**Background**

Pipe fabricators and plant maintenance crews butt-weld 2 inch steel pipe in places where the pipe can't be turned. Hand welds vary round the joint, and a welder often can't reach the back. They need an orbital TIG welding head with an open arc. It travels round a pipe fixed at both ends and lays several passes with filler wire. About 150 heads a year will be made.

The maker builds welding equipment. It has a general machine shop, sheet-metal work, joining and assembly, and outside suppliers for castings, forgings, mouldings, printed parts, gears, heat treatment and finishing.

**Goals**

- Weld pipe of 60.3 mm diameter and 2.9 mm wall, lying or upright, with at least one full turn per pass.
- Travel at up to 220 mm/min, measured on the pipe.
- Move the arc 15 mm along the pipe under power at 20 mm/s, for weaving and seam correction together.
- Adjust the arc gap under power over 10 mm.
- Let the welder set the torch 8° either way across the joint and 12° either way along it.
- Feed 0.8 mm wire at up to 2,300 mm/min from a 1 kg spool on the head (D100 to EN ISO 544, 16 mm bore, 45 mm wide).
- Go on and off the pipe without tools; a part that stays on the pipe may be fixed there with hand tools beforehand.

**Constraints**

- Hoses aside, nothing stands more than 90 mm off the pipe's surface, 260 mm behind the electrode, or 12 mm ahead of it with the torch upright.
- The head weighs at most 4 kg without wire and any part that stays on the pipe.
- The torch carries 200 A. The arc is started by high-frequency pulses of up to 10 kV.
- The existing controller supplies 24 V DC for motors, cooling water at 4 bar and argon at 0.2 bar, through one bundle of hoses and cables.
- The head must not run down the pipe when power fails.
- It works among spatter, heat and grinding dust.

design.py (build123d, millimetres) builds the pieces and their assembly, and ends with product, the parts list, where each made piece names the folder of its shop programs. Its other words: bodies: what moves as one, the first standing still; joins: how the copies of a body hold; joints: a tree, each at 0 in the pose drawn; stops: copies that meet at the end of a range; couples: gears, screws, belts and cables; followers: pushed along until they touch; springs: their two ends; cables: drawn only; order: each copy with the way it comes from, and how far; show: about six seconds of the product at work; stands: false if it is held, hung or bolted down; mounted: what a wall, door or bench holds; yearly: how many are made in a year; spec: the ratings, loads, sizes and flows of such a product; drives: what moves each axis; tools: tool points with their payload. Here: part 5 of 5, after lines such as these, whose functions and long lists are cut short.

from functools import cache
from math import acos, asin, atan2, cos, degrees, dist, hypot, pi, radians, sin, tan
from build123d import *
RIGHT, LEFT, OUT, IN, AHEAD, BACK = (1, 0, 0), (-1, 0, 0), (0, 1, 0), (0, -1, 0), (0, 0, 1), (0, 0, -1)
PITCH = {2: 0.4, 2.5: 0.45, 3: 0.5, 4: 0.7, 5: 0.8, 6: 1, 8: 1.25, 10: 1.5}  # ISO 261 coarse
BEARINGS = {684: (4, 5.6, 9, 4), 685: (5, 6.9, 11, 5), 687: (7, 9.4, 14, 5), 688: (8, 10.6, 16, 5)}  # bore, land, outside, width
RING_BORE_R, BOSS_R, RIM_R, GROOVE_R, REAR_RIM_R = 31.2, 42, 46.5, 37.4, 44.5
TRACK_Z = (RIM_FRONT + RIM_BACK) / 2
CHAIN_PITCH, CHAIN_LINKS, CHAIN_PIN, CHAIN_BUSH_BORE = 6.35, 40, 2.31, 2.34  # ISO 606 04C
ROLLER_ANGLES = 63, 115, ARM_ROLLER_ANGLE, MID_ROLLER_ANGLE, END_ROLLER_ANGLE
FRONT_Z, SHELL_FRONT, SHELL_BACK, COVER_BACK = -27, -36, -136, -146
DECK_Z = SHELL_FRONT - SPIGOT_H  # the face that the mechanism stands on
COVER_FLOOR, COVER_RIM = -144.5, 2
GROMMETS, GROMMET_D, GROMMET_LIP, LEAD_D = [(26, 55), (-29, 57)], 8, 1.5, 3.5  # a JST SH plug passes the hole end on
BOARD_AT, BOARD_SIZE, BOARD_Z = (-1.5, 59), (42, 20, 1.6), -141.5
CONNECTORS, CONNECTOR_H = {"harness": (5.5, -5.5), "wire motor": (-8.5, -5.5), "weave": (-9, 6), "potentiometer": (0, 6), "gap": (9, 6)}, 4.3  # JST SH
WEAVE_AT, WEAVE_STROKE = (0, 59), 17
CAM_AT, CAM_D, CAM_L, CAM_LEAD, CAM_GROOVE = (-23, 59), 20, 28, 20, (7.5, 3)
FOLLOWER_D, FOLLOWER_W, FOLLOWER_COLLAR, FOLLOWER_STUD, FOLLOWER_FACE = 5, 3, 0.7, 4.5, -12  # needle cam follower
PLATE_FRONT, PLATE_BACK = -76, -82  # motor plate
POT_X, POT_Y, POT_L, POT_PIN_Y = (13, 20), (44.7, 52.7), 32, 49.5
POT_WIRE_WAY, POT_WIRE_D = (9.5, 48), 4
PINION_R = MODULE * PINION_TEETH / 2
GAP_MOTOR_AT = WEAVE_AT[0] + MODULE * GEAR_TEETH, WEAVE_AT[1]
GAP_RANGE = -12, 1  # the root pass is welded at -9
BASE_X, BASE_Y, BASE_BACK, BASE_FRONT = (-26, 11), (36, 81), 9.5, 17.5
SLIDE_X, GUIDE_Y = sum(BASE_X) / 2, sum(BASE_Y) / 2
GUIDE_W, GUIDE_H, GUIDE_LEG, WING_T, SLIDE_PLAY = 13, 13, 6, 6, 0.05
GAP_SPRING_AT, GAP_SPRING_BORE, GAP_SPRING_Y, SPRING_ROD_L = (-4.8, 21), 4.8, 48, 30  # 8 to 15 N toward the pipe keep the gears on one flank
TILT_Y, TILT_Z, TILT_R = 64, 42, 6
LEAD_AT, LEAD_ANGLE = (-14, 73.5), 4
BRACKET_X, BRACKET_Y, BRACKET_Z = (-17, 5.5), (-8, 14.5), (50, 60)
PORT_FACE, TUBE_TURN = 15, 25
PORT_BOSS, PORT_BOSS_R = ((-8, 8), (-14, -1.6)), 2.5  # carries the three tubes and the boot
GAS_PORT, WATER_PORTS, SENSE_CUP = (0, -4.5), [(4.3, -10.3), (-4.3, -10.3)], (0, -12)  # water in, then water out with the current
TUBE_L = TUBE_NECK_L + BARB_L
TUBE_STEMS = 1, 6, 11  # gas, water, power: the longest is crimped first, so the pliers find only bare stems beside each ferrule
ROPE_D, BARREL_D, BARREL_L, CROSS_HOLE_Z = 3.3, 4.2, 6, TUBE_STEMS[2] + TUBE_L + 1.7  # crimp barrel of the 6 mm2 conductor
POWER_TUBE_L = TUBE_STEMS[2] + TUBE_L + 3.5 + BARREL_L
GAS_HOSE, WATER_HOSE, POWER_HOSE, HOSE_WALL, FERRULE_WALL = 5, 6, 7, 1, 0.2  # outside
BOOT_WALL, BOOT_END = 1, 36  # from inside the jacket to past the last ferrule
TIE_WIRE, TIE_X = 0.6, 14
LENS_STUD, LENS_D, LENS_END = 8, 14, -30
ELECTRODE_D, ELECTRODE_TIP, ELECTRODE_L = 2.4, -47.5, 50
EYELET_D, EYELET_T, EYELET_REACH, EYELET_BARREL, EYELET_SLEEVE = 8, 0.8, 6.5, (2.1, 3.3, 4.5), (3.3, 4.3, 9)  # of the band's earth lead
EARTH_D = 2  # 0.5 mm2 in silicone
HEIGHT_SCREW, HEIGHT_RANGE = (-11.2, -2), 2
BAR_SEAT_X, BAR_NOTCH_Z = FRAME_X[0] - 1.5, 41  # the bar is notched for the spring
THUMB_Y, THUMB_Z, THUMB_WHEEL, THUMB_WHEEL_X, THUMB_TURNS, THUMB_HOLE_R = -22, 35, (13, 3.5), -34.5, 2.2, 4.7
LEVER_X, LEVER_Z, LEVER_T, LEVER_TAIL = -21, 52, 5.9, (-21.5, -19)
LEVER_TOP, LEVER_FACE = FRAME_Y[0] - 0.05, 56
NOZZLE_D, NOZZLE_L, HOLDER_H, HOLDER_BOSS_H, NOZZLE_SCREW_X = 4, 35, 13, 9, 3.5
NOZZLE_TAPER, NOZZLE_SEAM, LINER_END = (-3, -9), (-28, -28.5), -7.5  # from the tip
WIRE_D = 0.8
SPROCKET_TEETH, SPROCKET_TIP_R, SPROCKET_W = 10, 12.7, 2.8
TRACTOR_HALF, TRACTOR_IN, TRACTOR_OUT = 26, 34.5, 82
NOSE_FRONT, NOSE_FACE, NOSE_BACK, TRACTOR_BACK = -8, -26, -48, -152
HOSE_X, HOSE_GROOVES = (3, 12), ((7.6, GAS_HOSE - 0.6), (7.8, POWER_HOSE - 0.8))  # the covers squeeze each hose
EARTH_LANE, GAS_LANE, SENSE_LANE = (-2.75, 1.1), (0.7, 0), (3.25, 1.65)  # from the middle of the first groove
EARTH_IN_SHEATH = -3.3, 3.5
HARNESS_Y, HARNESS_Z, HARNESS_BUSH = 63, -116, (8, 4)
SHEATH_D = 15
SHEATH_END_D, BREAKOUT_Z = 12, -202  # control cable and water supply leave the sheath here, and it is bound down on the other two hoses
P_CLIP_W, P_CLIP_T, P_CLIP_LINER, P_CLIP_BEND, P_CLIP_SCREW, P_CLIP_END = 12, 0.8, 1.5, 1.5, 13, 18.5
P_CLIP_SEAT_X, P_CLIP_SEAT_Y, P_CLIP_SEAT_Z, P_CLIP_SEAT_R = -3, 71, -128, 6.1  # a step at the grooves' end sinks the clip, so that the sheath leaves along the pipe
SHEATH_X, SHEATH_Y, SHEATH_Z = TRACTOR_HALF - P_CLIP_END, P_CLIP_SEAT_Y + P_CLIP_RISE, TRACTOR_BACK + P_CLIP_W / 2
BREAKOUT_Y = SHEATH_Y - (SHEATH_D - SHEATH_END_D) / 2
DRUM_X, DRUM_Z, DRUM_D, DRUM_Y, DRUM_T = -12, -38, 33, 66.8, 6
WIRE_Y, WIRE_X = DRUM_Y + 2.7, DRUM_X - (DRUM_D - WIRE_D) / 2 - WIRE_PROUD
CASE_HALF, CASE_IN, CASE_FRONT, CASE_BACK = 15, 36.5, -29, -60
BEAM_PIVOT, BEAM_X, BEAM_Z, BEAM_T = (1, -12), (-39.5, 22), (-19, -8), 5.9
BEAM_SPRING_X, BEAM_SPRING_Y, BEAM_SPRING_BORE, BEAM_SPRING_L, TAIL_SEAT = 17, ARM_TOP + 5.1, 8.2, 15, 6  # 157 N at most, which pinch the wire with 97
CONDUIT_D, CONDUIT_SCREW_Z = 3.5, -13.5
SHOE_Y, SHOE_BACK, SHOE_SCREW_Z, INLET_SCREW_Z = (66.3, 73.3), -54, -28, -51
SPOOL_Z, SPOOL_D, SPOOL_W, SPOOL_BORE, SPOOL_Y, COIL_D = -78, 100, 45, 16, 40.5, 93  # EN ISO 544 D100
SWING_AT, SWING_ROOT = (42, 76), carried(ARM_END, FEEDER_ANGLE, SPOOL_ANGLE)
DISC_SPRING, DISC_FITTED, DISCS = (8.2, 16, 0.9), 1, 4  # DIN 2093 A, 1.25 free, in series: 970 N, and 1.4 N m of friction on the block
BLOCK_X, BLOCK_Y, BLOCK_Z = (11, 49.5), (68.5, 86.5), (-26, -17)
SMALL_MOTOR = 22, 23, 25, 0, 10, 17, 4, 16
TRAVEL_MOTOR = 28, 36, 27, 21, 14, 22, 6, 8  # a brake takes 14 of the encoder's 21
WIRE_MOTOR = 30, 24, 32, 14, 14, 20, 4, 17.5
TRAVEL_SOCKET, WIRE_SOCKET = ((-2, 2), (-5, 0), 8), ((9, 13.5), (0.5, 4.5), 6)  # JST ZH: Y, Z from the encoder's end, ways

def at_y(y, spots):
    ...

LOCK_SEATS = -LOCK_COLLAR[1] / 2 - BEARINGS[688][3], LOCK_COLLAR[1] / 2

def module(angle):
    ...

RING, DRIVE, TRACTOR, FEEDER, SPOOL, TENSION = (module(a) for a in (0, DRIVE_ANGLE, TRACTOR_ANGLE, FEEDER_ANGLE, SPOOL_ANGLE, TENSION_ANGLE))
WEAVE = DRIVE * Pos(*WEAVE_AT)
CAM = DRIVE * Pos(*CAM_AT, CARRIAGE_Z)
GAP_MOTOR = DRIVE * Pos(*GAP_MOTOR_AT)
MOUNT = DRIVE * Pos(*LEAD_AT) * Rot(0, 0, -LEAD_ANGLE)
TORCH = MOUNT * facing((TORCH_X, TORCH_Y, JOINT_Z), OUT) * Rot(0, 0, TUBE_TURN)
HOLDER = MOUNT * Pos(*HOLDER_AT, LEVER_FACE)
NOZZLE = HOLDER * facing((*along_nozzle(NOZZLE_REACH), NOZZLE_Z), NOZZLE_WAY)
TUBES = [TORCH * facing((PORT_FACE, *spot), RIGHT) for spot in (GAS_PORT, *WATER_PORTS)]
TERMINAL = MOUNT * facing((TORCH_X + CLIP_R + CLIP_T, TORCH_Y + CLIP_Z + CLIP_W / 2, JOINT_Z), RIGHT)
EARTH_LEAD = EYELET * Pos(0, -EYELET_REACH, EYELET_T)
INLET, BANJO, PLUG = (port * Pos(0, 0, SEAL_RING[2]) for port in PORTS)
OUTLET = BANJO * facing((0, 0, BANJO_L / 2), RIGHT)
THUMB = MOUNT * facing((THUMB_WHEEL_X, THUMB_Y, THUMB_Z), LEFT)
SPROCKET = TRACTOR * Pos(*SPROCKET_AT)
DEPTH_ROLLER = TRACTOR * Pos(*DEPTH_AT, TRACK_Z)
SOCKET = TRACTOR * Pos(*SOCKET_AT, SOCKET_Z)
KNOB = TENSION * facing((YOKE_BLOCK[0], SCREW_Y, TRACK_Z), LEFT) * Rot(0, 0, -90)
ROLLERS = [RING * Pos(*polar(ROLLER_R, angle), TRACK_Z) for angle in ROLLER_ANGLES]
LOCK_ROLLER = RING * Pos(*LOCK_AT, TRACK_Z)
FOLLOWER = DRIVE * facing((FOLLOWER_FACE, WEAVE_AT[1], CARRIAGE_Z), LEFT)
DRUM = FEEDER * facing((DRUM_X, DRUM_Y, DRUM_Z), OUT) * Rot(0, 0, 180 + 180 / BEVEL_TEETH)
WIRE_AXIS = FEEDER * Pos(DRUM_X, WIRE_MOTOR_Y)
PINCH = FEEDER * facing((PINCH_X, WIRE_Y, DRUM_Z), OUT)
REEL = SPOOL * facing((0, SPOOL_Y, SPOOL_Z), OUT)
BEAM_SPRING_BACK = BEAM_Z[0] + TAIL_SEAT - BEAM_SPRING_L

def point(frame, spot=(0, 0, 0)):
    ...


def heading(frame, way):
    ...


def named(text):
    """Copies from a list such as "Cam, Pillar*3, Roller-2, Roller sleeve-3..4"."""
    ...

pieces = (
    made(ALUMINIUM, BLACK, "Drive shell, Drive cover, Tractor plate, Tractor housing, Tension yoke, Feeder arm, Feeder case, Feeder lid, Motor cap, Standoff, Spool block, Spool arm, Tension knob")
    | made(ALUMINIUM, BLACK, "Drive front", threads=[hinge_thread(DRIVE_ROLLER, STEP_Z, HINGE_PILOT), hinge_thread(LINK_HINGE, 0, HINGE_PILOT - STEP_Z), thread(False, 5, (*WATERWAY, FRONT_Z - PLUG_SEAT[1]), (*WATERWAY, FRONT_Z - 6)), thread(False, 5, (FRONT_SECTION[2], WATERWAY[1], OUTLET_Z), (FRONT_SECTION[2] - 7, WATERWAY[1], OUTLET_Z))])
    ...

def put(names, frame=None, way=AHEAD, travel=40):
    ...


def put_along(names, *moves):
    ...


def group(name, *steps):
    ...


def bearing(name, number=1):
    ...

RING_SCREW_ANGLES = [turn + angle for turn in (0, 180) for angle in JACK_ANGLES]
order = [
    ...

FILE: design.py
    group("carrier", put("Drive front"), put("Weave bush-1", DRIVE, AHEAD, 30), put("Weave bush-2", DRIVE, BACK, 15),
          put("Sealing ring-3", DRIVE, AHEAD, 40), put("Water plug", DRIVE, AHEAD, 40), put("Sealing ring-2", DRIVE, RIGHT, 5), put("@outlet", DRIVE, RIGHT, 10), put("Sealing ring-4", DRIVE, RIGHT, 5), put("Outlet screw", DRIVE, RIGHT, 18),
          put("Wiper", DRIVE, AHEAD, 30), put("Wiper cap", DRIVE, AHEAD, 30), put("Wiper screw*2", DRIVE, AHEAD, 35),
          put("@weave shaft", DRIVE, AHEAD, 75), put("@carriage", DRIVE, BACK, 30), put("Carriage set screw", DRIVE, OUT, 10),
          put("Potentiometer, Potentiometer wiper", DRIVE, RIGHT, 40), put("Potentiometer screw*2", DRIVE, BACK, 45), put("Pillar*3", DRIVE, BACK, 50),
          put("@spline shaft", DRIVE, AHEAD, 110), put("Spline clip", DRIVE, LEFT, 4), put("@motor plate", DRIVE, BACK, 30), put("Pillar screw*3", DRIVE, BACK, 65), put("Cam set screw", DRIVE, OUT, 15),
          put("@shell", DRIVE, BACK, 105), put("Shell screw*3", DRIVE, AHEAD, 60), put("@drive cover", DRIVE, BACK, 10), put("Cover screw*3", DRIVE, BACK, 20),
          put("@roller 1", DRIVE, AHEAD, 35), put("Roller cap", DRIVE, AHEAD, 25), put("Hinge screw-1", DRIVE, AHEAD, 45),
          put("Slide base", DRIVE, AHEAD, 15), put("Base screw*2", DRIVE, AHEAD, 15), put("Guide dowel*4", DRIVE, AHEAD, 10), put("@slide", DRIVE, AHEAD, 20), put("Gib*2", DRIVE, AHEAD, 30), put("@guide 1", DRIVE, AHEAD, 35), put("@guide 2", DRIVE, AHEAD, 35),
          put("Guide screw*4", DRIVE, AHEAD, 25), put("Gib screw*4", DRIVE, AHEAD, 12), put("Gib nut*4", DRIVE, AHEAD, 8), put("Gap spring", DRIVE, OUT, 40), put("@end plate", DRIVE, OUT, 35), put("End plate screw*2", DRIVE, OUT, 12),
          put("@tractor", TRACTOR, OUT, 40), put("@roller 2", DRIVE, AHEAD, 30), put("Link dowel", DRIVE, AHEAD, 15), put("@size link", DRIVE, AHEAD, 20), put("Hinge screw-2..3", DRIVE, AHEAD, 35)),
    put_along("@carrier", (module(133), OUT, 6), (module(104), OUT, 110)),
    group("wire motor", put("Wire motor, Wire motor shaft"), put("Mitre gear-1", FEEDER, AHEAD, 12), put("Mitre set screw-1", FEEDER, OUT, 8), put("Motor cap", FEEDER, BACK, 25), put("Motor cap set screw", FEEDER, IN, 8)),
    group("pinch roller", put("Pinch roller"), put("Pinch bush", FEEDER, OUT, 5)),
    group("beam", put("Wire shoe"), put("@pinch roller", FEEDER, RIGHT, 15), put("Pinch pin", FEEDER, OUT, 12), put("Pinch clip", PINCH, LEFT, 8),
          put("Inlet screw", FEEDER, OUT, 8), put("Pressure beam", FEEDER, LEFT, 20), put("Shoe screw", FEEDER, LEFT, 12), put("Conduit set screw", FEEDER, LEFT, 12)),
    group("drum shaft", put("Drum shaft"), put(bearing("Drum"), FEEDER, IN, 30)),
    group("feeder arm", put("Feeder arm"), put("Beam pivot", FEEDER, OUT, 10), put("Arm top screw", FEEDER, OUT, 10)),
    group("feeder", put("Feeder case"), put("Drum bush", FEEDER, OUT, 35), put("@wire motor", FEEDER, BACK, 25), put("Wire motor screw*2", FEEDER, AHEAD, 40),
          put("Mitre gear-2", FEEDER, AHEAD, 20), put("@drum shaft", FEEDER, OUT, 35), put("Mitre set screw-2", DRUM, OUT, 12), put("Drum", FEEDER, OUT, 10), put("Drum screw*3", FEEDER, OUT, 10),
          put("Feeder lid", FEEDER, AHEAD, 10), put("Lid screw*3", FEEDER, AHEAD, 22), put("Case screw", FEEDER, LEFT, 8), put("@feeder arm", FEEDER, AHEAD, 10), put("Arm screw*2", FEEDER, AHEAD, 30),
          put("@beam", FEEDER, OUT, 20), put("Pivot washer", FEEDER, OUT, 10), put("Pivot screw", FEEDER, OUT, 15), put("Beam spring", FEEDER, BACK, 25), put("Pressure screw", FEEDER, BACK, 12),
          put("@roller 3", FEEDER, IN, 25), put("Lock plate-1", FEEDER, AHEAD, 10), put("Lock plate-2", FEEDER, IN, 25), put("Roller pin-1", FEEDER, AHEAD, 30), put("Pin clip-1", RING, LEFT, 15)),
    put("@feeder", FEEDER, (-0.6, 0.8, 0), 80), put("Hinge pin-1", DRIVE, AHEAD, 40), put("Lug set screw", DRIVE, IN, 8),
    group("tensioner", put("Tension fork"), put("Tension guide*2", TENSION, LEFT, 12), put("Tension yoke", TENSION, LEFT, 25), put("Tension knob", TENSION, OUT, 25), put("Tension rod", TENSION, RIGHT, 70), put("Knob set screw", KNOB, OUT, 12)),
    group("chain", put("Lock bush"), put(bearing("Lock", 1), RING, BACK, 12), put(bearing("Lock", 2), RING, AHEAD, 12), put("Lock spacer-1", RING, BACK, 6), put("Lock spacer-2", RING, AHEAD, 6),
          put("Lock link-1", RING, BACK, 6), put("@roller 4", RING, AHEAD, 20), put("Lock link-2", RING, AHEAD, 6), put("Chain plate-1", RING, AHEAD, 10), put("Chain plate-2", RING, BACK, 10),
          put("Roller pin-2", RING, AHEAD, 30), put("Pin clip-2", RING, LEFT, 15), put("@roller 5", TENSION, LEFT, 25), put("@tensioner", TENSION, LEFT, 25), put("Latch screw", RING, AHEAD, 40)),
    put("@chain", module(-140), OUT, 70), put("Hinge pin-2", TRACTOR, AHEAD, 40), put("Ear set screw", TRACTOR, RIGHT, 8), put("Lock pin, Lock detent, Lock handle", RING, AHEAD, 35),

    group("spool mount", put("Spool block"), put("Stop pin", SPOOL, BACK, 10), put("Swing screw", SPOOL, AHEAD, 30), put("Swing spacer", SPOOL, BACK, 20),
          put("Swing shim-2", SPOOL, BACK, 15), *[put(f"Swing spring-{k}", SPOOL, BACK, 15) for k in range(DISCS, 0, -1)], put("Swing shim-1", SPOOL, BACK, 15),
          put("Swing link", SPOOL, BACK, 12), put("Spool arm", SPOOL, OUT, 10), put("Spool arm screw*2", SPOOL, OUT, 15), put("Spool guard", SPOOL, BACK, 10), put("Guard screw*2", SPOOL, BACK, 10),
          put("Drag washer", SPOOL, IN, 60), put("Spool, Wire coil", SPOOL, LEFT, 110), put("Drag spring", SPOOL, IN, 10), put("Spindle", SPOOL, IN, 65), put("Spool knob", SPOOL, OUT, 15)),
    put("Standoff", FEEDER, LEFT, 25), put("Standoff washer", FEEDER, LEFT, 25), put("@spool mount", SPOOL, (-0.5, 0.87, 0), 90), put("Standoff screw", FEEDER, AHEAD, 50),
    group("back cap", put("Cap stem"), put("Back cap", TORCH, AHEAD, 6), put("Cap seal", TORCH, BACK, 10)),
    group("cup clip", put("Cup clip"), put("Clip terminal", TERMINAL, AHEAD, 6), put("Ring terminal, Terminal sleeve", TERMINAL, AHEAD, 8), put("Terminal washer", TERMINAL, AHEAD, 12), put("Terminal nut", TERMINAL, AHEAD, 12)),
    group("torch", put("Torch core"), put("Torch sleeve", TORCH, BACK, 20), put("Power tube, Long torch tube, Torch tube", TORCH, RIGHT, 8),
          *[put(name, TORCH, RIGHT, 32) for name in ("Power ferrule", "Water ferrule-3", "Gas ferrule")], put("Torch boot", TORCH, RIGHT, 40), put("Boot tie") | {"in_place": "tied"},
          put("Torch jacket", TORCH, BACK, 20), put("Insulator", TORCH, AHEAD, 15), put("Torch nut", TORCH, AHEAD, 10),
          put("Gas lens", TORCH, BACK, 12), put("Cup gasket", TORCH, BACK, 20), put("Gas cup", TORCH, BACK, 15), put("@cup clip", TORCH, BACK, 22), put("Collet", TORCH, AHEAD, 35), put("Electrode", TORCH, AHEAD, 60),
          put("@back cap", TORCH, AHEAD, 15)),
    group("nozzle", put("Nozzle holder"), put("Wire nozzle", NOZZLE, BACK, 30), put("Nozzle set screw", HOLDER, AHEAD, 10)),
    group("adjuster", put("Adjuster frame"), put("Frame screw", MOUNT, AHEAD, 15), put("Adjuster lever", MOUNT, IN, 12), put("Lever pivot", MOUNT, IN, 15), put("Lever spring", MOUNT, LEFT, 15), put("Adjuster bar", MOUNT, LEFT, 10), put("Bar screw*2", MOUNT, LEFT, 12),
          put("Thumb screw", MOUNT, LEFT, 20), put("Thumb clip", THUMB, LEFT, 8), put("@nozzle", MOUNT, AHEAD, 15), put("Holder screw", MOUNT, AHEAD, 20)),
    group("tilt block", put("Tilt block"), put("Spatter shield", DRIVE, IN, 5), put("Shield screw*4", DRIVE, IN, 8)),
    put("@tilt block", DRIVE, LEFT, 25), put("Tilt washer", DRIVE, RIGHT, 20), put("Tilt screw", DRIVE, RIGHT, 25), put("Lead bracket", DRIVE, AHEAD, 25), put("Lead washer", DRIVE, AHEAD, 10), put("Lead screw", DRIVE, AHEAD, 20),
    put("@torch", MOUNT, OUT, 65), put("Insulator screw*2", MOUNT, OUT, 15), put("@adjuster", MOUNT, LEFT, 50), put("Height washer", MOUNT, AHEAD, 10), put("Height screw", MOUNT, AHEAD, 15),
    put("Pipe", RING, BACK, 300),  # on site the pipe is there first: the ring is closed round it and the head is wrapped round the ring
]

EVERY = [name for entry in order for step in entry.get("steps", [entry]) for name in step["put"] if name[0] != "@"]
bodies = {name: named(members) for name, members in {
    "ring": "Pipe, Ring half*2, Ring key*2, Key screw*4, Key dowel*2, Ring dowel*2, Locating screw*2, Drive chain*2, Chain anchor*4",
    **{f"ring screw {k}": f"Ring set screw-{k}" for k in range(1, 5)},
    **{f"roller {k}": f"Roller-{k}, Roller bearing outer-{2 * k - 1}..{2 * k}" for k in range(1, 6)},
    **{f"lock roller {k}": f"Lock bearing outer-{k}" for k in (1, 2)},
    "depth roller": "Depth roller",
    "sprocket": "Sprocket, Sprocket bearing inner*2, Sprocket sleeve, Travel motor shaft",
    "tension screw": "Tension knob, Tension rod, Knob set screw",
    "cam": "Cam, Cam set screw, Cam bearing inner, Weave motor shaft",
    "weave": "Weave shaft, Carriage, Carriage set screw, Carriage bush, Follower, Potentiometer wiper, Pinion bearing outer, Spline bush, Slide base, Base screw*2, Slide guide*2, Guide screw*4, Guide dowel*4, Gib*2, Gib pin*4, Gib screw*4, Gib nut*4, End plate, End plate screw*2, Spring rod, Gap spring",
    "follower roller": "Follower roller, Follower tyre",
    "motor gear": "Motor gear, Gear set screw, Gap motor shaft",
    "spline gear": "Spline gear, Spline hub, Gear bearing inner",
    "pinion": "Spline shaft, Slide pinion, Pinion bearing inner, Spline clip",
    "slide": "Slide, Rack, Rack screw*2",
    "tilt block": "Tilt block, Spatter shield, Shield screw*4, Tilt screw, Tilt washer, Lead screw, Lead washer",
    "torch": "Lead bracket, Insulator, Insulator screw*2, Torch core, Torch sleeve, Torch boot, Boot tie, Torch tube, Long torch tube, Power tube, Gas ferrule, Water ferrule-3, Power ferrule, Torch jacket, Torch nut, Cap stem, Back cap, Cap seal, Gas lens, Cup gasket, Gas cup, Collet, Electrode, Cup clip, Clip terminal, Ring terminal, Terminal sleeve, Terminal washer, Terminal nut, Height screw, Height washer",
    "adjuster": "Adjuster frame, Frame screw, Adjuster bar, Bar screw*2, Lever pivot",
    "thumb screw": "Thumb screw, Thumb clip",
    "lever": "Adjuster lever, Holder screw",
    "nozzle": "Nozzle holder, Wire nozzle, Nozzle set screw",
    "drum": "Drum, Drum shaft, Drum screw*3, Drum bearing inner, Mitre gear-2, Mitre set screw-2",
    "wire rotor": "Wire motor shaft, Mitre gear-1, Mitre set screw-1",
    "beam": "Pressure beam, Wire shoe, Shoe screw, Inlet screw, Conduit set screw, Pinch pin, Pinch clip",
    "pinch roller": "Pinch roller, Pinch bush",
    "spool mount": "Spool block, Stop pin, Spool arm, Spool arm screw*2, Spool guard, Guard screw*2, Spindle, Spool knob, Drag spring, Drag washer",
    "spool": "Spool, Wire coil",
}.items()}
bodies["adjuster"].append("Lever spring-1")
# The feeder arm, the chain's plates, the lock links, the fork and the yoke swing on their pins when the lock pin is out.
# Drawn tight, each pin stands on a roller on the ring, so they can't move, and stand in the head's body
bodies["head"] = [name for name in EVERY if not any(name in members for members in bodies.values())]


def joined(kind, *pairs):
    """Joins between the copies of two lists, in step; a single copy goes with all of the other list."""
    lists = [(named(first), named(second)) for first, second in pairs]
    return [[a, b[k if len(b) > 1 else 0], kind] for first, b in lists for k, a in enumerate(first)]


def joint(name, kind, on, moves, frame, spot, way, limits=None, **more):
    return {"name": name, "type": kind, "on": on, "moves": moves, "at": point(frame, spot), "axis": heading(frame, way), **({"range": list(limits)} if limits else {}), **more}


def cable(d, finish, *way):
    return {"d": d, "finish": finish, "through": [[body, point(frame, spot), heading(frame, direction)] for body, frame, spot, direction in way]}


def on_head(frame, *way):
    return [("head", frame, spot, direction) for spot, direction in way]


def in_loop(k):
    """Strand k of the braided loop, from the tractor's front to the torch: 0 is the outer one, 1 the front one and -1 the rear one."""
    spots = [((55, -56, 23), (69, -34, 31), (89, -2, 30)), ((53, -58, 34), (67, -35, 43), (89, -2, 38)), ((48, -55, 18), (57, -33, 26), (76, -2, 25))][k]
    return on_head(RING, *zip(spots, ((0.4, 0.65, 0.65), (0.55, 0.85, 0.05), (0.3, 1, -0.05))))


def from_sheath(x, y=0):
    """A hose or lead leaves the sheath's end inside its clip."""
    return "head", TRACTOR, (SHEATH_X + x, SHEATH_Y + y, SHEATH_Z + P_CLIP_W / 2 - 1), AHEAD


def from_breakout(x):
    """A line leaves the sheath behind the tractor, with slack; the sheath takes the pull to its clip."""
    return "head", TRACTOR, (SHEATH_X + x, BREAKOUT_Y - 3, BREAKOUT_Z - 1), AHEAD


def in_groove(k, x=0, y=0):
    """From the sheath along one of the tractor's grooves."""
    return [from_sheath((-POWER_HOSE / 2, GAS_HOSE / 2)[k]), *on_head(TRACTOR, *[((HOSE_X[k] + x, TRACTOR_OUT - HOSE_GROOVES[k][1] / 2 + y, z), AHEAD) for z in (P_CLIP_SEAT_Z + 3, -70, -2)])]


def over_tube(k):
    """Along the boot, and over one of the torch's tubes up to its stem."""
    return [("torch", TUBES[k], (0, 0, z), BACK) for z in (POWER_TUBE_L if k == 2 else BOOT_END - PORT_FACE, TUBE_STEMS[k] + 0.5)]


def over_boot(k):
    """A strand of the braid closes on the boot, and ends at the tie."""
    (y, z), middle = (GAS_PORT, *WATER_PORTS)[k], sum(PORT_BOSS[1]) / 2
    return [("torch", TORCH, spot, LEFT) for spot in ((BOOT_END, y, z), (TIE_X + 1, 0.6 * y, middle - 0.1 * abs(y)))]


def earth_way():
    """From the sheath along the gas hose, through groove and braid, then out by the boot and in a slack loop to the ring terminal."""
    over_hose = on_head(TRACTOR, ((1.6, 82.6, P_CLIP_SEAT_Z - 5), (-0.3, -0.15, 1)))
    beside_hose = (3.4, -0.6, -1.5), (3.2, -2, -0.5), (3.6, -1.1, 0)
    in_braid = [(body, frame, Vector(spot) + Vector(aside), way) for (body, frame, spot, way), aside in zip(in_loop(0), beside_hose)]
    slack = [("torch", TORCH, (BOOT_END + 10, -3.5, -3), (-1, -0.3, 0)), ("torch", MOUNT, (49, 8, 61), (0, -0.7, 1)), ("torch", MOUNT, (49, -2, 66.5), IN)]
    in_terminal = [("torch", EARTH_LEAD, (0, 0, z), BACK) for z in (EYELET_SLEEVE[2], 1)]
    return [from_sheath(*EARTH_IN_SHEATH), *over_hose, *in_groove(0, *EARTH_LANE)[1:], *in_braid, *slack, *in_terminal]


def over_barb(port):
    return on_head(port, ((0, 0, 18), BACK), ((0, 0, 5), BACK))


def reverse(way):
    return [(body, frame, spot, tuple(-v for v in direction)) for body, frame, spot, direction in way[::-1]]


def connector(name, way, pin=0):
    x, y = CONNECTORS[name]
    return (BOARD_AT[0] + x + pin, BOARD_AT[1] + y, BOARD_Z + BOARD_SIZE[2] + CONNECTOR_H), way


def motor_lead(name, motor, side):
    """From one pin of a motor's connector to the terminal on that side, in a loop that lets the cover come 60 mm off."""
    toward = 1 if motor[0] > 0 else -1
    x, back = motor[0] - 15 * toward + 0.6 * side, PLATE_BACK - sum(SMALL_MOTOR[1:3])
    loop = ((x, 71, -120), AHEAD), ((x, 66.5, -104), IN), ((x, 62, -120), BACK), ((x + 5 * toward, 62, back - 3), (toward, 0, 0))
    return on_head(DRIVE, connector(name, (-0.6 * toward, 0.5, 1), pin=0.6 * side), *loop, ((motor[0] + 7 * side, motor[1] + 1, back - 1.5), (0.5 * toward, -1, 0.2)))


ORIGIN = 0, 0, 0
WIRE_ENTRY = -29, 62, -99
THROUGH_COVER = COVER_BACK - GROMMET_LIP, COVER_FLOOR + GROMMET_LIP + 3.6

product = {
    "name": "Orbital TIG welding head, open arc, with guide ring for 60.3 mm pipe",
    "yearly": 150,
    "pieces": pieces,
    "bodies": bodies,
    "joins": joined("press", *[(f"Roller bearing outer-{2 * k - 1}..{2 * k}", f"Roller-{k}") for k in range(1, 6)],
                    ("Roller sleeve*8", "Roller bearing inner*8"), ("Link spacer*2", "Roller bearing inner-9..10"), ("Lock link*2, Lock bearing inner*2", "Lock bush"), ("Tension guide*2", "Tension fork"),
                    ("Key dowel*2", "Ring half*2"), ("Ring dowel*2", "Ring half*2"), ("Weave bush*2, Pillar*3, Link dowel", "Drive front"), ("Cam bearing inner", "Cam"), ("Carriage bush", "Carriage"), ("Gear bearing outer", "Motor plate"), ("Gear bearing inner, Spline gear", "Spline hub"),
                    ("Pinion bearing outer, Spline bush", "Weave shaft"), ("Slide pinion", "Spline shaft"), ("Guide dowel*4", "Slide base"), ("Nose dowel*2, Tractor dowel*2", "Tractor nose"),
                    ("Gib pin-1..2", "Slide guide-1"), ("Gib pin-3..4", "Slide guide-2"), ("Spring rod", "End plate"), ("Link pin", "Size link"), ("Harness bush", "Tractor housing"), ("Stop pin", "Spool block"),
                    ("Sprocket bearing inner*2", "Sprocket"), ("Tractor plate, Depth roller inner", "Depth pin"), ("Drum bush", "Feeder case"), ("Drum bearing inner", "Drum shaft"), ("Pinch bush", "Pinch roller"), ("Beam pivot", "Feeder arm"),
                    ("Lock plate*2", "Roller pin-1"), ("Chain plate*2", "Roller pin-2"), ("Lock handle", "Lock pin"), ("Torch boot", "Torch sleeve"))
    + joined("solder", ("Torch core, Torch tube, Long torch tube, Power tube", "Torch sleeve"))  # silver solder, by torch, in one heat
    + joined("weld", ("Clip terminal", "Cup clip")) + joined("tie", ("Boot tie", "Torch boot"))  # the stud by capacitor discharge, which leaves the band its temper
    + joined("glue", ("Torch jacket", "Torch sleeve"), ("Torch jacket", "Insulator"), ("Back cap", "Cap stem"), ("Lead bush", "Motor plate"))  # epoxy, which also fills the jacket's mouth round the boot
    + joined("glue", ("Chain anchor-1..2", "Ring half-1"), ("Chain anchor-3..4", "Ring half-2"), ("Cam bearing outer", "Drive front"), ("Drum bearing outer", "Feeder case"), ("Follower tyre", "Follower roller"))  # retaining compound
    + joined("clamp", ("Collet", "Electrode"), ("Cup clip", "Gas cup")) + joined("snap", ("Lock detent", "Lock plate-2")),  # the balls lock behind the plate until the button is pressed
    # Threadlocker holds the set screws on shafts and pins, the hinge, latch, shoulder and pressure screws, the cam follower, and the knob on its stud; no join is listed for it
    "joints": [
        joint("travel", "hinge", "ring", "head", RING, (0, 0, TRACK_Z), AHEAD),  # the hoses are wound on beforehand, and allow a few turns only
        *[joint(f"ring screw {k + 1}", "screw", "ring", f"ring screw {k + 1}", module(angle), (0, BOSS_R, TRACK_Z), OUT, (0, 720), pitch=PITCH[4]) for k, angle in enumerate(RING_SCREW_ANGLES)],  # with the head off they come right out
        *[joint(f"roller {k + 1}", "hinge", "head", f"roller {k + 1}", place, ORIGIN, AHEAD) for k, place in enumerate(ROLLERS)],
        *[joint(f"lock roller {k + 1}", "hinge", "head", f"lock roller {k + 1}", LOCK_ROLLER, (0, 0, z + BEARINGS[688][3] / 2), AHEAD) for k, z in enumerate(LOCK_SEATS)],
        joint("depth roller", "hinge", "head", "depth roller", DEPTH_ROLLER, ORIGIN, AHEAD),
        joint("sprocket", "hinge", "head", "sprocket", SPROCKET, (0, 0, NOSE_FACE - 5), AHEAD),
        joint("tension", "screw", "head", "tension screw", KNOB, ORIGIN, AHEAD, (0, 720), pitch=PITCH[6]),  # in use the knob stays on the yoke, and the fork runs 15 mm along the stud and its guides
        joint("weave", "slide", "head", "weave", WEAVE, (0, 0, FRONT_Z), AHEAD, (-WEAVE_STROKE / 2, WEAVE_STROKE / 2)),  # weave and steering share this stroke
        joint("cam", "hinge", "head", "cam", CAM, ORIGIN, AHEAD),
        joint("follower roller", "hinge", "weave", "follower roller", FOLLOWER, (0, 0, FOLLOWER_COLLAR + FOLLOWER_W / 2), AHEAD),
        joint("arc gap", "slide", "weave", "slide", DRIVE, (SLIDE_X, GUIDE_Y, BASE_FRONT + WING_T / 2), OUT, GAP_RANGE),
        joint("pinion", "hinge", "weave", "pinion", WEAVE, (0, 0, BASE_BACK), AHEAD),
        joint("spline gear", "hinge", "head", "spline gear", WEAVE, (0, 0, PLATE_FRONT), AHEAD),
        joint("motor gear", "hinge", "head", "motor gear", GAP_MOTOR, (0, 0, PLATE_BACK), AHEAD),
        joint("tilt", "hinge", "slide", "tilt block", DRIVE, (SLIDE_X, TILT_Y, TILT_Z), RIGHT, (-10, 10), holds_by=named("Tilt block, Slide")),
        joint("lead", "hinge", "tilt block", "torch", MOUNT, (0, 0, BRACKET_Z[0]), BACK, (-15 - LEAD_ANGLE, 15 - LEAD_ANGLE), holds_by=named("Lead bracket, Tilt block")),
        joint("nozzle height", "slide", "torch", "adjuster", MOUNT, (*HEIGHT_SCREW, BRACKET_Z[1]), OUT, (-HEIGHT_RANGE, HEIGHT_RANGE), holds_by=named("Adjuster frame, Lead bracket")),
        joint("thumbwheel", "screw", "adjuster", "thumb screw", THUMB, (0, 0, -5), AHEAD, (-360 * THUMB_TURNS, 360 * THUMB_TURNS), pitch=PITCH[3]),
        joint("nozzle side", "hinge", "adjuster", "lever", MOUNT, (LEVER_X, LEVER_TOP, LEVER_Z), OUT, (-4.5, 4.5)),
        joint("nozzle angle", "hinge", "lever", "nozzle", HOLDER, ORIGIN, AHEAD, (-8, 8), holds_by=named("Nozzle holder, Adjuster lever")),
        joint("wire feed", "hinge", "head", "drum", DRUM, (0, 0, -3), AHEAD),
        joint("wire rotor", "hinge", "head", "wire rotor", WIRE_AXIS, (0, 0, CASE_BACK), AHEAD),
        joint("beam", "hinge", "head", "beam", FEEDER, (BEAM_PIVOT[0], BEAM_SPRING_Y, BEAM_PIVOT[1]), OUT, (0, 2.5)),
        joint("pinch roller", "hinge", "beam", "pinch roller", PINCH, ORIGIN, AHEAD),
        joint("spool swing", "hinge", "head", "spool mount", SPOOL, (*SWING_AT, BLOCK_Z[0]), BACK, (0, 165), holds_by=named("Spool block, Swing spacer")),
        joint("spool", "hinge", "spool mount", "spool", REEL, (0, 0, SPOOL_W / 2), AHEAD, holds_by=named("Drag spring, Spool")),
    ],
    "stops": [
        {"joint": "weave", "at": WEAVE_STROKE / 2, "between": named("Carriage, Drive front")},
        {"joint": "weave", "at": -WEAVE_STROKE / 2, "between": named("Carriage, Pillar")},
        {"joint": "arc gap", "at": GAP_RANGE[0], "between": named("Rack, Slide base")},
        {"joint": "arc gap", "at": GAP_RANGE[1], "between": named("Slide, End plate")},
        *[{"joint": "nozzle height", "at": side * HEIGHT_RANGE, "between": named("Adjuster frame, Height screw")} for side in (-1, 1)],
        {"joint": "spool swing", "at": 0, "between": named("Stop pin, Swing link")},
        {"joint": "beam", "at": 0, "between": named("Pinch roller, Drum")},  # with wire in the groove the roller stands 0.25 off the rim
    ],
    "couples": [
        {"follows": "sprocket", "drive": "travel", "ratio": CHAIN_LINKS / SPROCKET_TEETH, "between": named("Sprocket, Drive chain")},  # and the other half's chain and rim for the rest of the turn
        *[{"follows": f"roller {k + 1}", "drive": "travel", "friction": True, "between": [f"Roller-{k + 1}", f"Ring half-{1 if angle > 0 else 2}"]} for k, angle in enumerate(ROLLER_ANGLES)],
        *[{"follows": f"lock roller {k}", "drive": "travel", "friction": True, "between": [f"Lock bearing outer-{k}", "Ring half-2"]} for k in (1, 2)],
        {"follows": "depth roller", "drive": "travel", "friction": True, "between": named("Depth roller, Ring half")},
        {"follows": "cam", "drive": "weave", "ratio": -360 / CAM_LEAD, "between": named("Cam, Follower tyre")},
        {"follows": "pinion", "drive": "arc gap", "ratio": -degrees(1 / PINION_R), "between": named("Slide pinion, Rack")},
        {"follows": "spline gear", "drive": "pinion", "ratio": 1, "between": named("Spline hub, Spline shaft")},
        {"follows": "motor gear", "drive": "spline gear", "ratio": -1, "between": named("Motor gear, Spline gear")},
        {"follows": "wire rotor", "drive": "wire feed", "ratio": -1, "between": named("Mitre gear*2")},
        {"follows": "pinch roller", "drive": "wire feed", "friction": True, "between": named("Pinch roller, Drum")},  # through the wire
    ],
    "followers": [{"joint": "nozzle side", "between": named("Adjuster lever, Thumb clip"), "toward": -1}],
    "springs": [
        {"copy": "Lever spring-1", "from": ["adjuster", point(MOUNT, (BAR_SEAT_X, THUMB_Y, THUMB_Z))], "to": ["lever", point(MOUNT, (LEVER_TAIL[0], THUMB_Y, THUMB_Z))]},
        {"copy": "Gap spring-1", "from": ["slide", point(DRIVE, *at_y(GAP_SPRING_Y, [GAP_SPRING_AT]))], "to": ["weave", point(DRIVE, *at_y(BASE_Y[1], [GAP_SPRING_AT]))]},
        {"copy": "Beam spring-1", "from": ["head", point(FEEDER, (BEAM_SPRING_X, BEAM_SPRING_Y, BEAM_SPRING_BACK))], "to": ["beam", point(FEEDER, (BEAM_SPRING_X, BEAM_SPRING_Y, BEAM_SPRING_BACK + BEAM_SPRING_L))]},
    ],
    "drives": [
        {"joint": "travel", "by": named("Travel motor, Travel motor shaft"), "rated": 8, "peak": 12, "speed": 8},
        {"joint": "weave", "by": named("Weave motor, Weave motor shaft"), "rated": 45, "peak": 70, "speed": 25.4},
        {"joint": "arc gap", "by": named("Gap motor, Gap motor shaft"), "rated": 50, "peak": 75, "speed": 10},
        {"joint": "wire feed", "by": named("Wire motor, Wire motor shaft"), "rated": 0.55, "peak": 0.9, "speed": 152},
    ],
    "tools": [{"on": "Electrode-1", "at": point(TORCH, (0, 0, ELECTRODE_TIP)), "payload_kg": 0.2}],  # the hose loop; the 1 kg spool is drawn
    # Supply and drivers are in the controller, at the end of 7.6 m of sheath, and its stop button cuts all of them.
    #   24 V, 1 A peak each, four H-bridges: travel motor from the socket; weave, gap and wire motors by the harness and the junction board.
    #   24 V, 0.1 A, straight from the motors' supply: the travel motor's brake, which closes when this fails or is cut.
    #   5 V, 0.1 A: the encoders of the travel and wire motors, and the weave potentiometer, by the same leads.
    #   Arc, 200 A at 10 to 20 V: 6 mm2 of copper rope, cooled inside the return hose and crimped in the power tube; the pipe is the return.
    #   Arc voltage, which steers the arc gap: sense lead (FEP, 18 kV) from a solder cup in the torch sleeve, beside the gas hose, to an HF choke in the controller.
    #   Arc start, HF of 10 kV at most: from the controller through the welding conductor to the electrode; it strikes through the argon to the pipe.
    #   Band round the cup, 0 V: an earthed starting aid, which takes no HF; its lead runs beside the gas hose and through the sheath to the controller's work terminal.
    "cables": [
        cable(SHEATH_D, "black rubber", *on_head(TRACTOR, ((SHEATH_X, BREAKOUT_Y, BREAKOUT_Z), BACK)), *on_head(RING, ((90, -64, -247), RIGHT), ((135, -109, -247), IN), ((132, -150, -247), (-0.1, -1, 0)))),  # sheath; in use it is wound round the pipe
        cable(SHEATH_END_D, "black rubber", *on_head(TRACTOR, *[((SHEATH_X, SHEATH_Y, z), BACK) for z in (SHEATH_Z + P_CLIP_W / 2 + 2, BREAKOUT_Z - 2)])),  # its end, in the clip
        cable(GAS_HOSE, "black rubber", *in_groove(0, *GAS_LANE), *in_loop(0), *over_tube(0)),  # gas
        cable(POWER_HOSE, "black rubber", *in_groove(1), *in_loop(1), *over_tube(2)),  # water return
        cable(ROPE_D - 0.1, "copper", *in_groove(1), *in_loop(1), over_tube(2)[0], ("torch", TUBES[2], (0, 0, POWER_TUBE_L - BARREL_L), BACK)),  # welding conductor
        cable(WATER_HOSE, "black rubber", from_breakout(3), *on_head(TRACTOR, ((-7, 60, -180), (-0.8, -0.6, 0))), *on_head(DRIVE, ((24, 40, -192), LEFT)), *over_barb(INLET)),  # water supply
        cable(WATER_HOSE, "black rubber", *reverse(over_barb(OUTLET)), *on_head(RING, ((91, 13, 4), (0.35, 0, 1)), ((88, 20, 28), (-0.5, 0.5, 0.7))), *over_tube(1)),  # on to the torch
        *[cable(14, "white fabric", *on_head(TRACTOR, ((sum(HOSE_X) / 2 + 2 * k, TRACTOR_OUT - 3 + k, 1), (0.3 * k - 0.3, 0, 1))), *in_loop(k), *over_boot(tube)) for tube, k in enumerate((0, -1, 1))],  # one braided sleeve round the three hoses, drawn as three strands
        cable(EARTH_D, "black rubber", *earth_way()),  # earth of the band round the cup
        cable(1, "red plastic", *in_groove(0, *SENSE_LANE), *in_loop(0), *[("torch", TORCH, (PORT_FACE + x, *SENSE_CUP), LEFT) for x in (BOOT_END - PORT_FACE, -2)]),  # arc voltage
        cable(6, "black rubber", from_breakout(-3), *on_head(SOCKET, ((0, 0, -33), AHEAD))),  # control cable
        cable(2, "white plastic", *on_head(SOCKET, ((-1, 0, 0), AHEAD)), *on_head(TRACTOR, ((-10, 64, -118), (1, -0.3, 0)), ((-1, 62.3, -126), (0.2, 0, -1)), ((0, 62.3, -132), BACK), ((0, 56, -145.5), IN)), *on_head(SPROCKET, *[((0, 0, NOSE_BACK - sum(TRAVEL_MOTOR[1:4]) + TRAVEL_SOCKET[1][0] - z), AHEAD) for z in (4, 0)])),  # travel motor, brake and encoder
        cable(LEAD_D, "white plastic", *on_head(SOCKET, ((2, -3, 0), AHEAD)), *on_head(TRACTOR, *[((x - TRACTOR_HALF, HARNESS_Y, HARNESS_Z), LEFT) for x in (HARNESS_BUSH[1], -1)]),
              *on_head(DRIVE, ((64, 38, -134), (-0.3, 0.4, -0.85)), ((41, 53, -160), (-1, 0.2, 0)), *[((*GROMMETS[0], z), AHEAD) for z in THROUGH_COVER], ((16, 54, -134), LEFT), connector("harness", (-1, 0, -0.3)))),  # harness
        cable(LEAD_D, "white plastic", *on_head(DRIVE, connector("wire motor", (-1, 0, 0.2)), ((-20, 55, -135), LEFT), *[((*GROMMETS[1], z), BACK) for z in THROUGH_COVER[::-1]], ((-41, 54, -158), LEFT), ((-53.5, 50, -146), AHEAD), ((-54, 46, -119), (0, -0.2, 1))),
              *on_head(FEEDER, ((12, 68, -96), (-1, 0.1, 0)), ((DRUM_X, 71, -113), (-0.2, 0, -1)), ((DRUM_X, 66.5, CASE_BACK - sum(WIRE_MOTOR[1:4]) + WIRE_SOCKET[1][1]), (0, -0.3, -1)))),  # wire motor and encoder
        *[cable(0.8, colour, *motor_lead(name, motor, side)) for name, motor in (("weave", CAM_AT), ("gap", GAP_MOTOR_AT)) for side, colour in ((-1, "black plastic"), (1, "red plastic"))],
        cable(2, "grey plastic", *on_head(DRIVE, connector("potentiometer", AHEAD), ((-3, 66, -114), AHEAD), ((-3, 59, -106), IN), ((-4, 52, -116), BACK), ((1, 48, -126), RIGHT), ((7, 47.5, -114), AHEAD), ((*POT_WIRE_WAY, PLATE_BACK), AHEAD), ((*POT_WIRE_WAY, PLATE_FRONT), AHEAD), ((POT_X[0] + 2, 48, DECK_Z - POT_L), (0.6, 0, 0.8)))),
        cable(3, "black plastic", ("beam", FEEDER, (WIRE_X, WIRE_Y, SHOE_BACK + 4), BACK), *on_head(FEEDER, (WIRE_ENTRY, (0, -0.3, -1)))),  # inlet conduit
        cable(CONDUIT_D, "dark grey plastic", *[("beam", FEEDER, (WIRE_X, WIRE_Y, z), AHEAD) for z in (BEAM_Z[0] - 3, BEAM_Z[1])], *on_head(RING, ((-37, 69, 18), (0.45, 0.55, 0.7)), ((-12, 87, 48), (0.85, 0, 0.5))), ("nozzle", NOZZLE, (0, 0, -NOZZLE_L), AHEAD)),  # outlet conduit
        cable(2.4, "white plastic", ("nozzle", NOZZLE, (0, 0, -NOZZLE_L), AHEAD), ("nozzle", NOZZLE, (0, 0, LINER_END - 1), AHEAD)),  # its liner, crimped in the nozzle
        cable(WIRE_D, "copper", *on_head(SPOOL, ((32, 68, SPOOL_Z - 33.5), (0.7, 0, 0.3))), *on_head(FEEDER, ((-40, 56, -116), (0.9, 0.3, 0.1)), (WIRE_ENTRY, (0, 0.3, 1)), ((WIRE_X, WIRE_Y, SHOE_BACK), AHEAD)), ("beam", FEEDER, (WIRE_X, WIRE_Y, BEAM_Z[0] - 3), AHEAD)),  # filler wire
        cable(WIRE_D, "copper", ("nozzle", NOZZLE, (0, 0, -NOZZLE_L), AHEAD), ("nozzle", NOZZLE, (0, 0, 5), AHEAD)),
        cable(WIRE_D, "copper", ("spool", REEL, (45, 0, SPOOL_W - 2), AHEAD), ("spool", REEL, (41, 6, SPOOL_W + 7), (-0.5, 0.7, 0.4)), ("spool", REEL, (18, 39, SPOOL_W + 24), (-0.5, 0.75, 0.4))),  # the wire's end
    ],
    "order": order,
    "show": [
        {"move": {"arc gap": -9}, "seconds": 0.8},
        *[{"move": {"travel": 45 * k, "weave": 6 if k % 2 else -6, "wire feed": 90 * k, "spool": -32 * k}, "seconds": 0.6, "steady": True} for k in range(1, 9)],
        {"move": {"weave": 0, "arc gap": 0}, "seconds": 0.8},
    ],
    "stands": False,
    "mounted": named("Ring half*2"),
    "spec": {
        "grams": 3600 + 560 + 1070,
        "volts": 24,
        "flows": [
            {"of": "water", "bar": 4, "in": point(INLET, (0, 0, 16)), "out": point(OUTLET, (0, 0, 16)), "bore": 2},
            {"of": "water", "bar": 4, "in": point(TUBES[1], (0, 0, TUBE_STEMS[1] + TUBE_L - 1)), "out": point(TUBES[2], (0, 0, TUBE_STEMS[2] + TUBE_L)), "bore": 1.5},
            {"of": "argon", "bar": 0.2, "in": point(TUBES[0], (0, 0, TUBE_STEMS[0] + TUBE_L - 1)), "out": point(TORCH, (4.5, 0, LENS_END - 8))},
        ],
    },
}
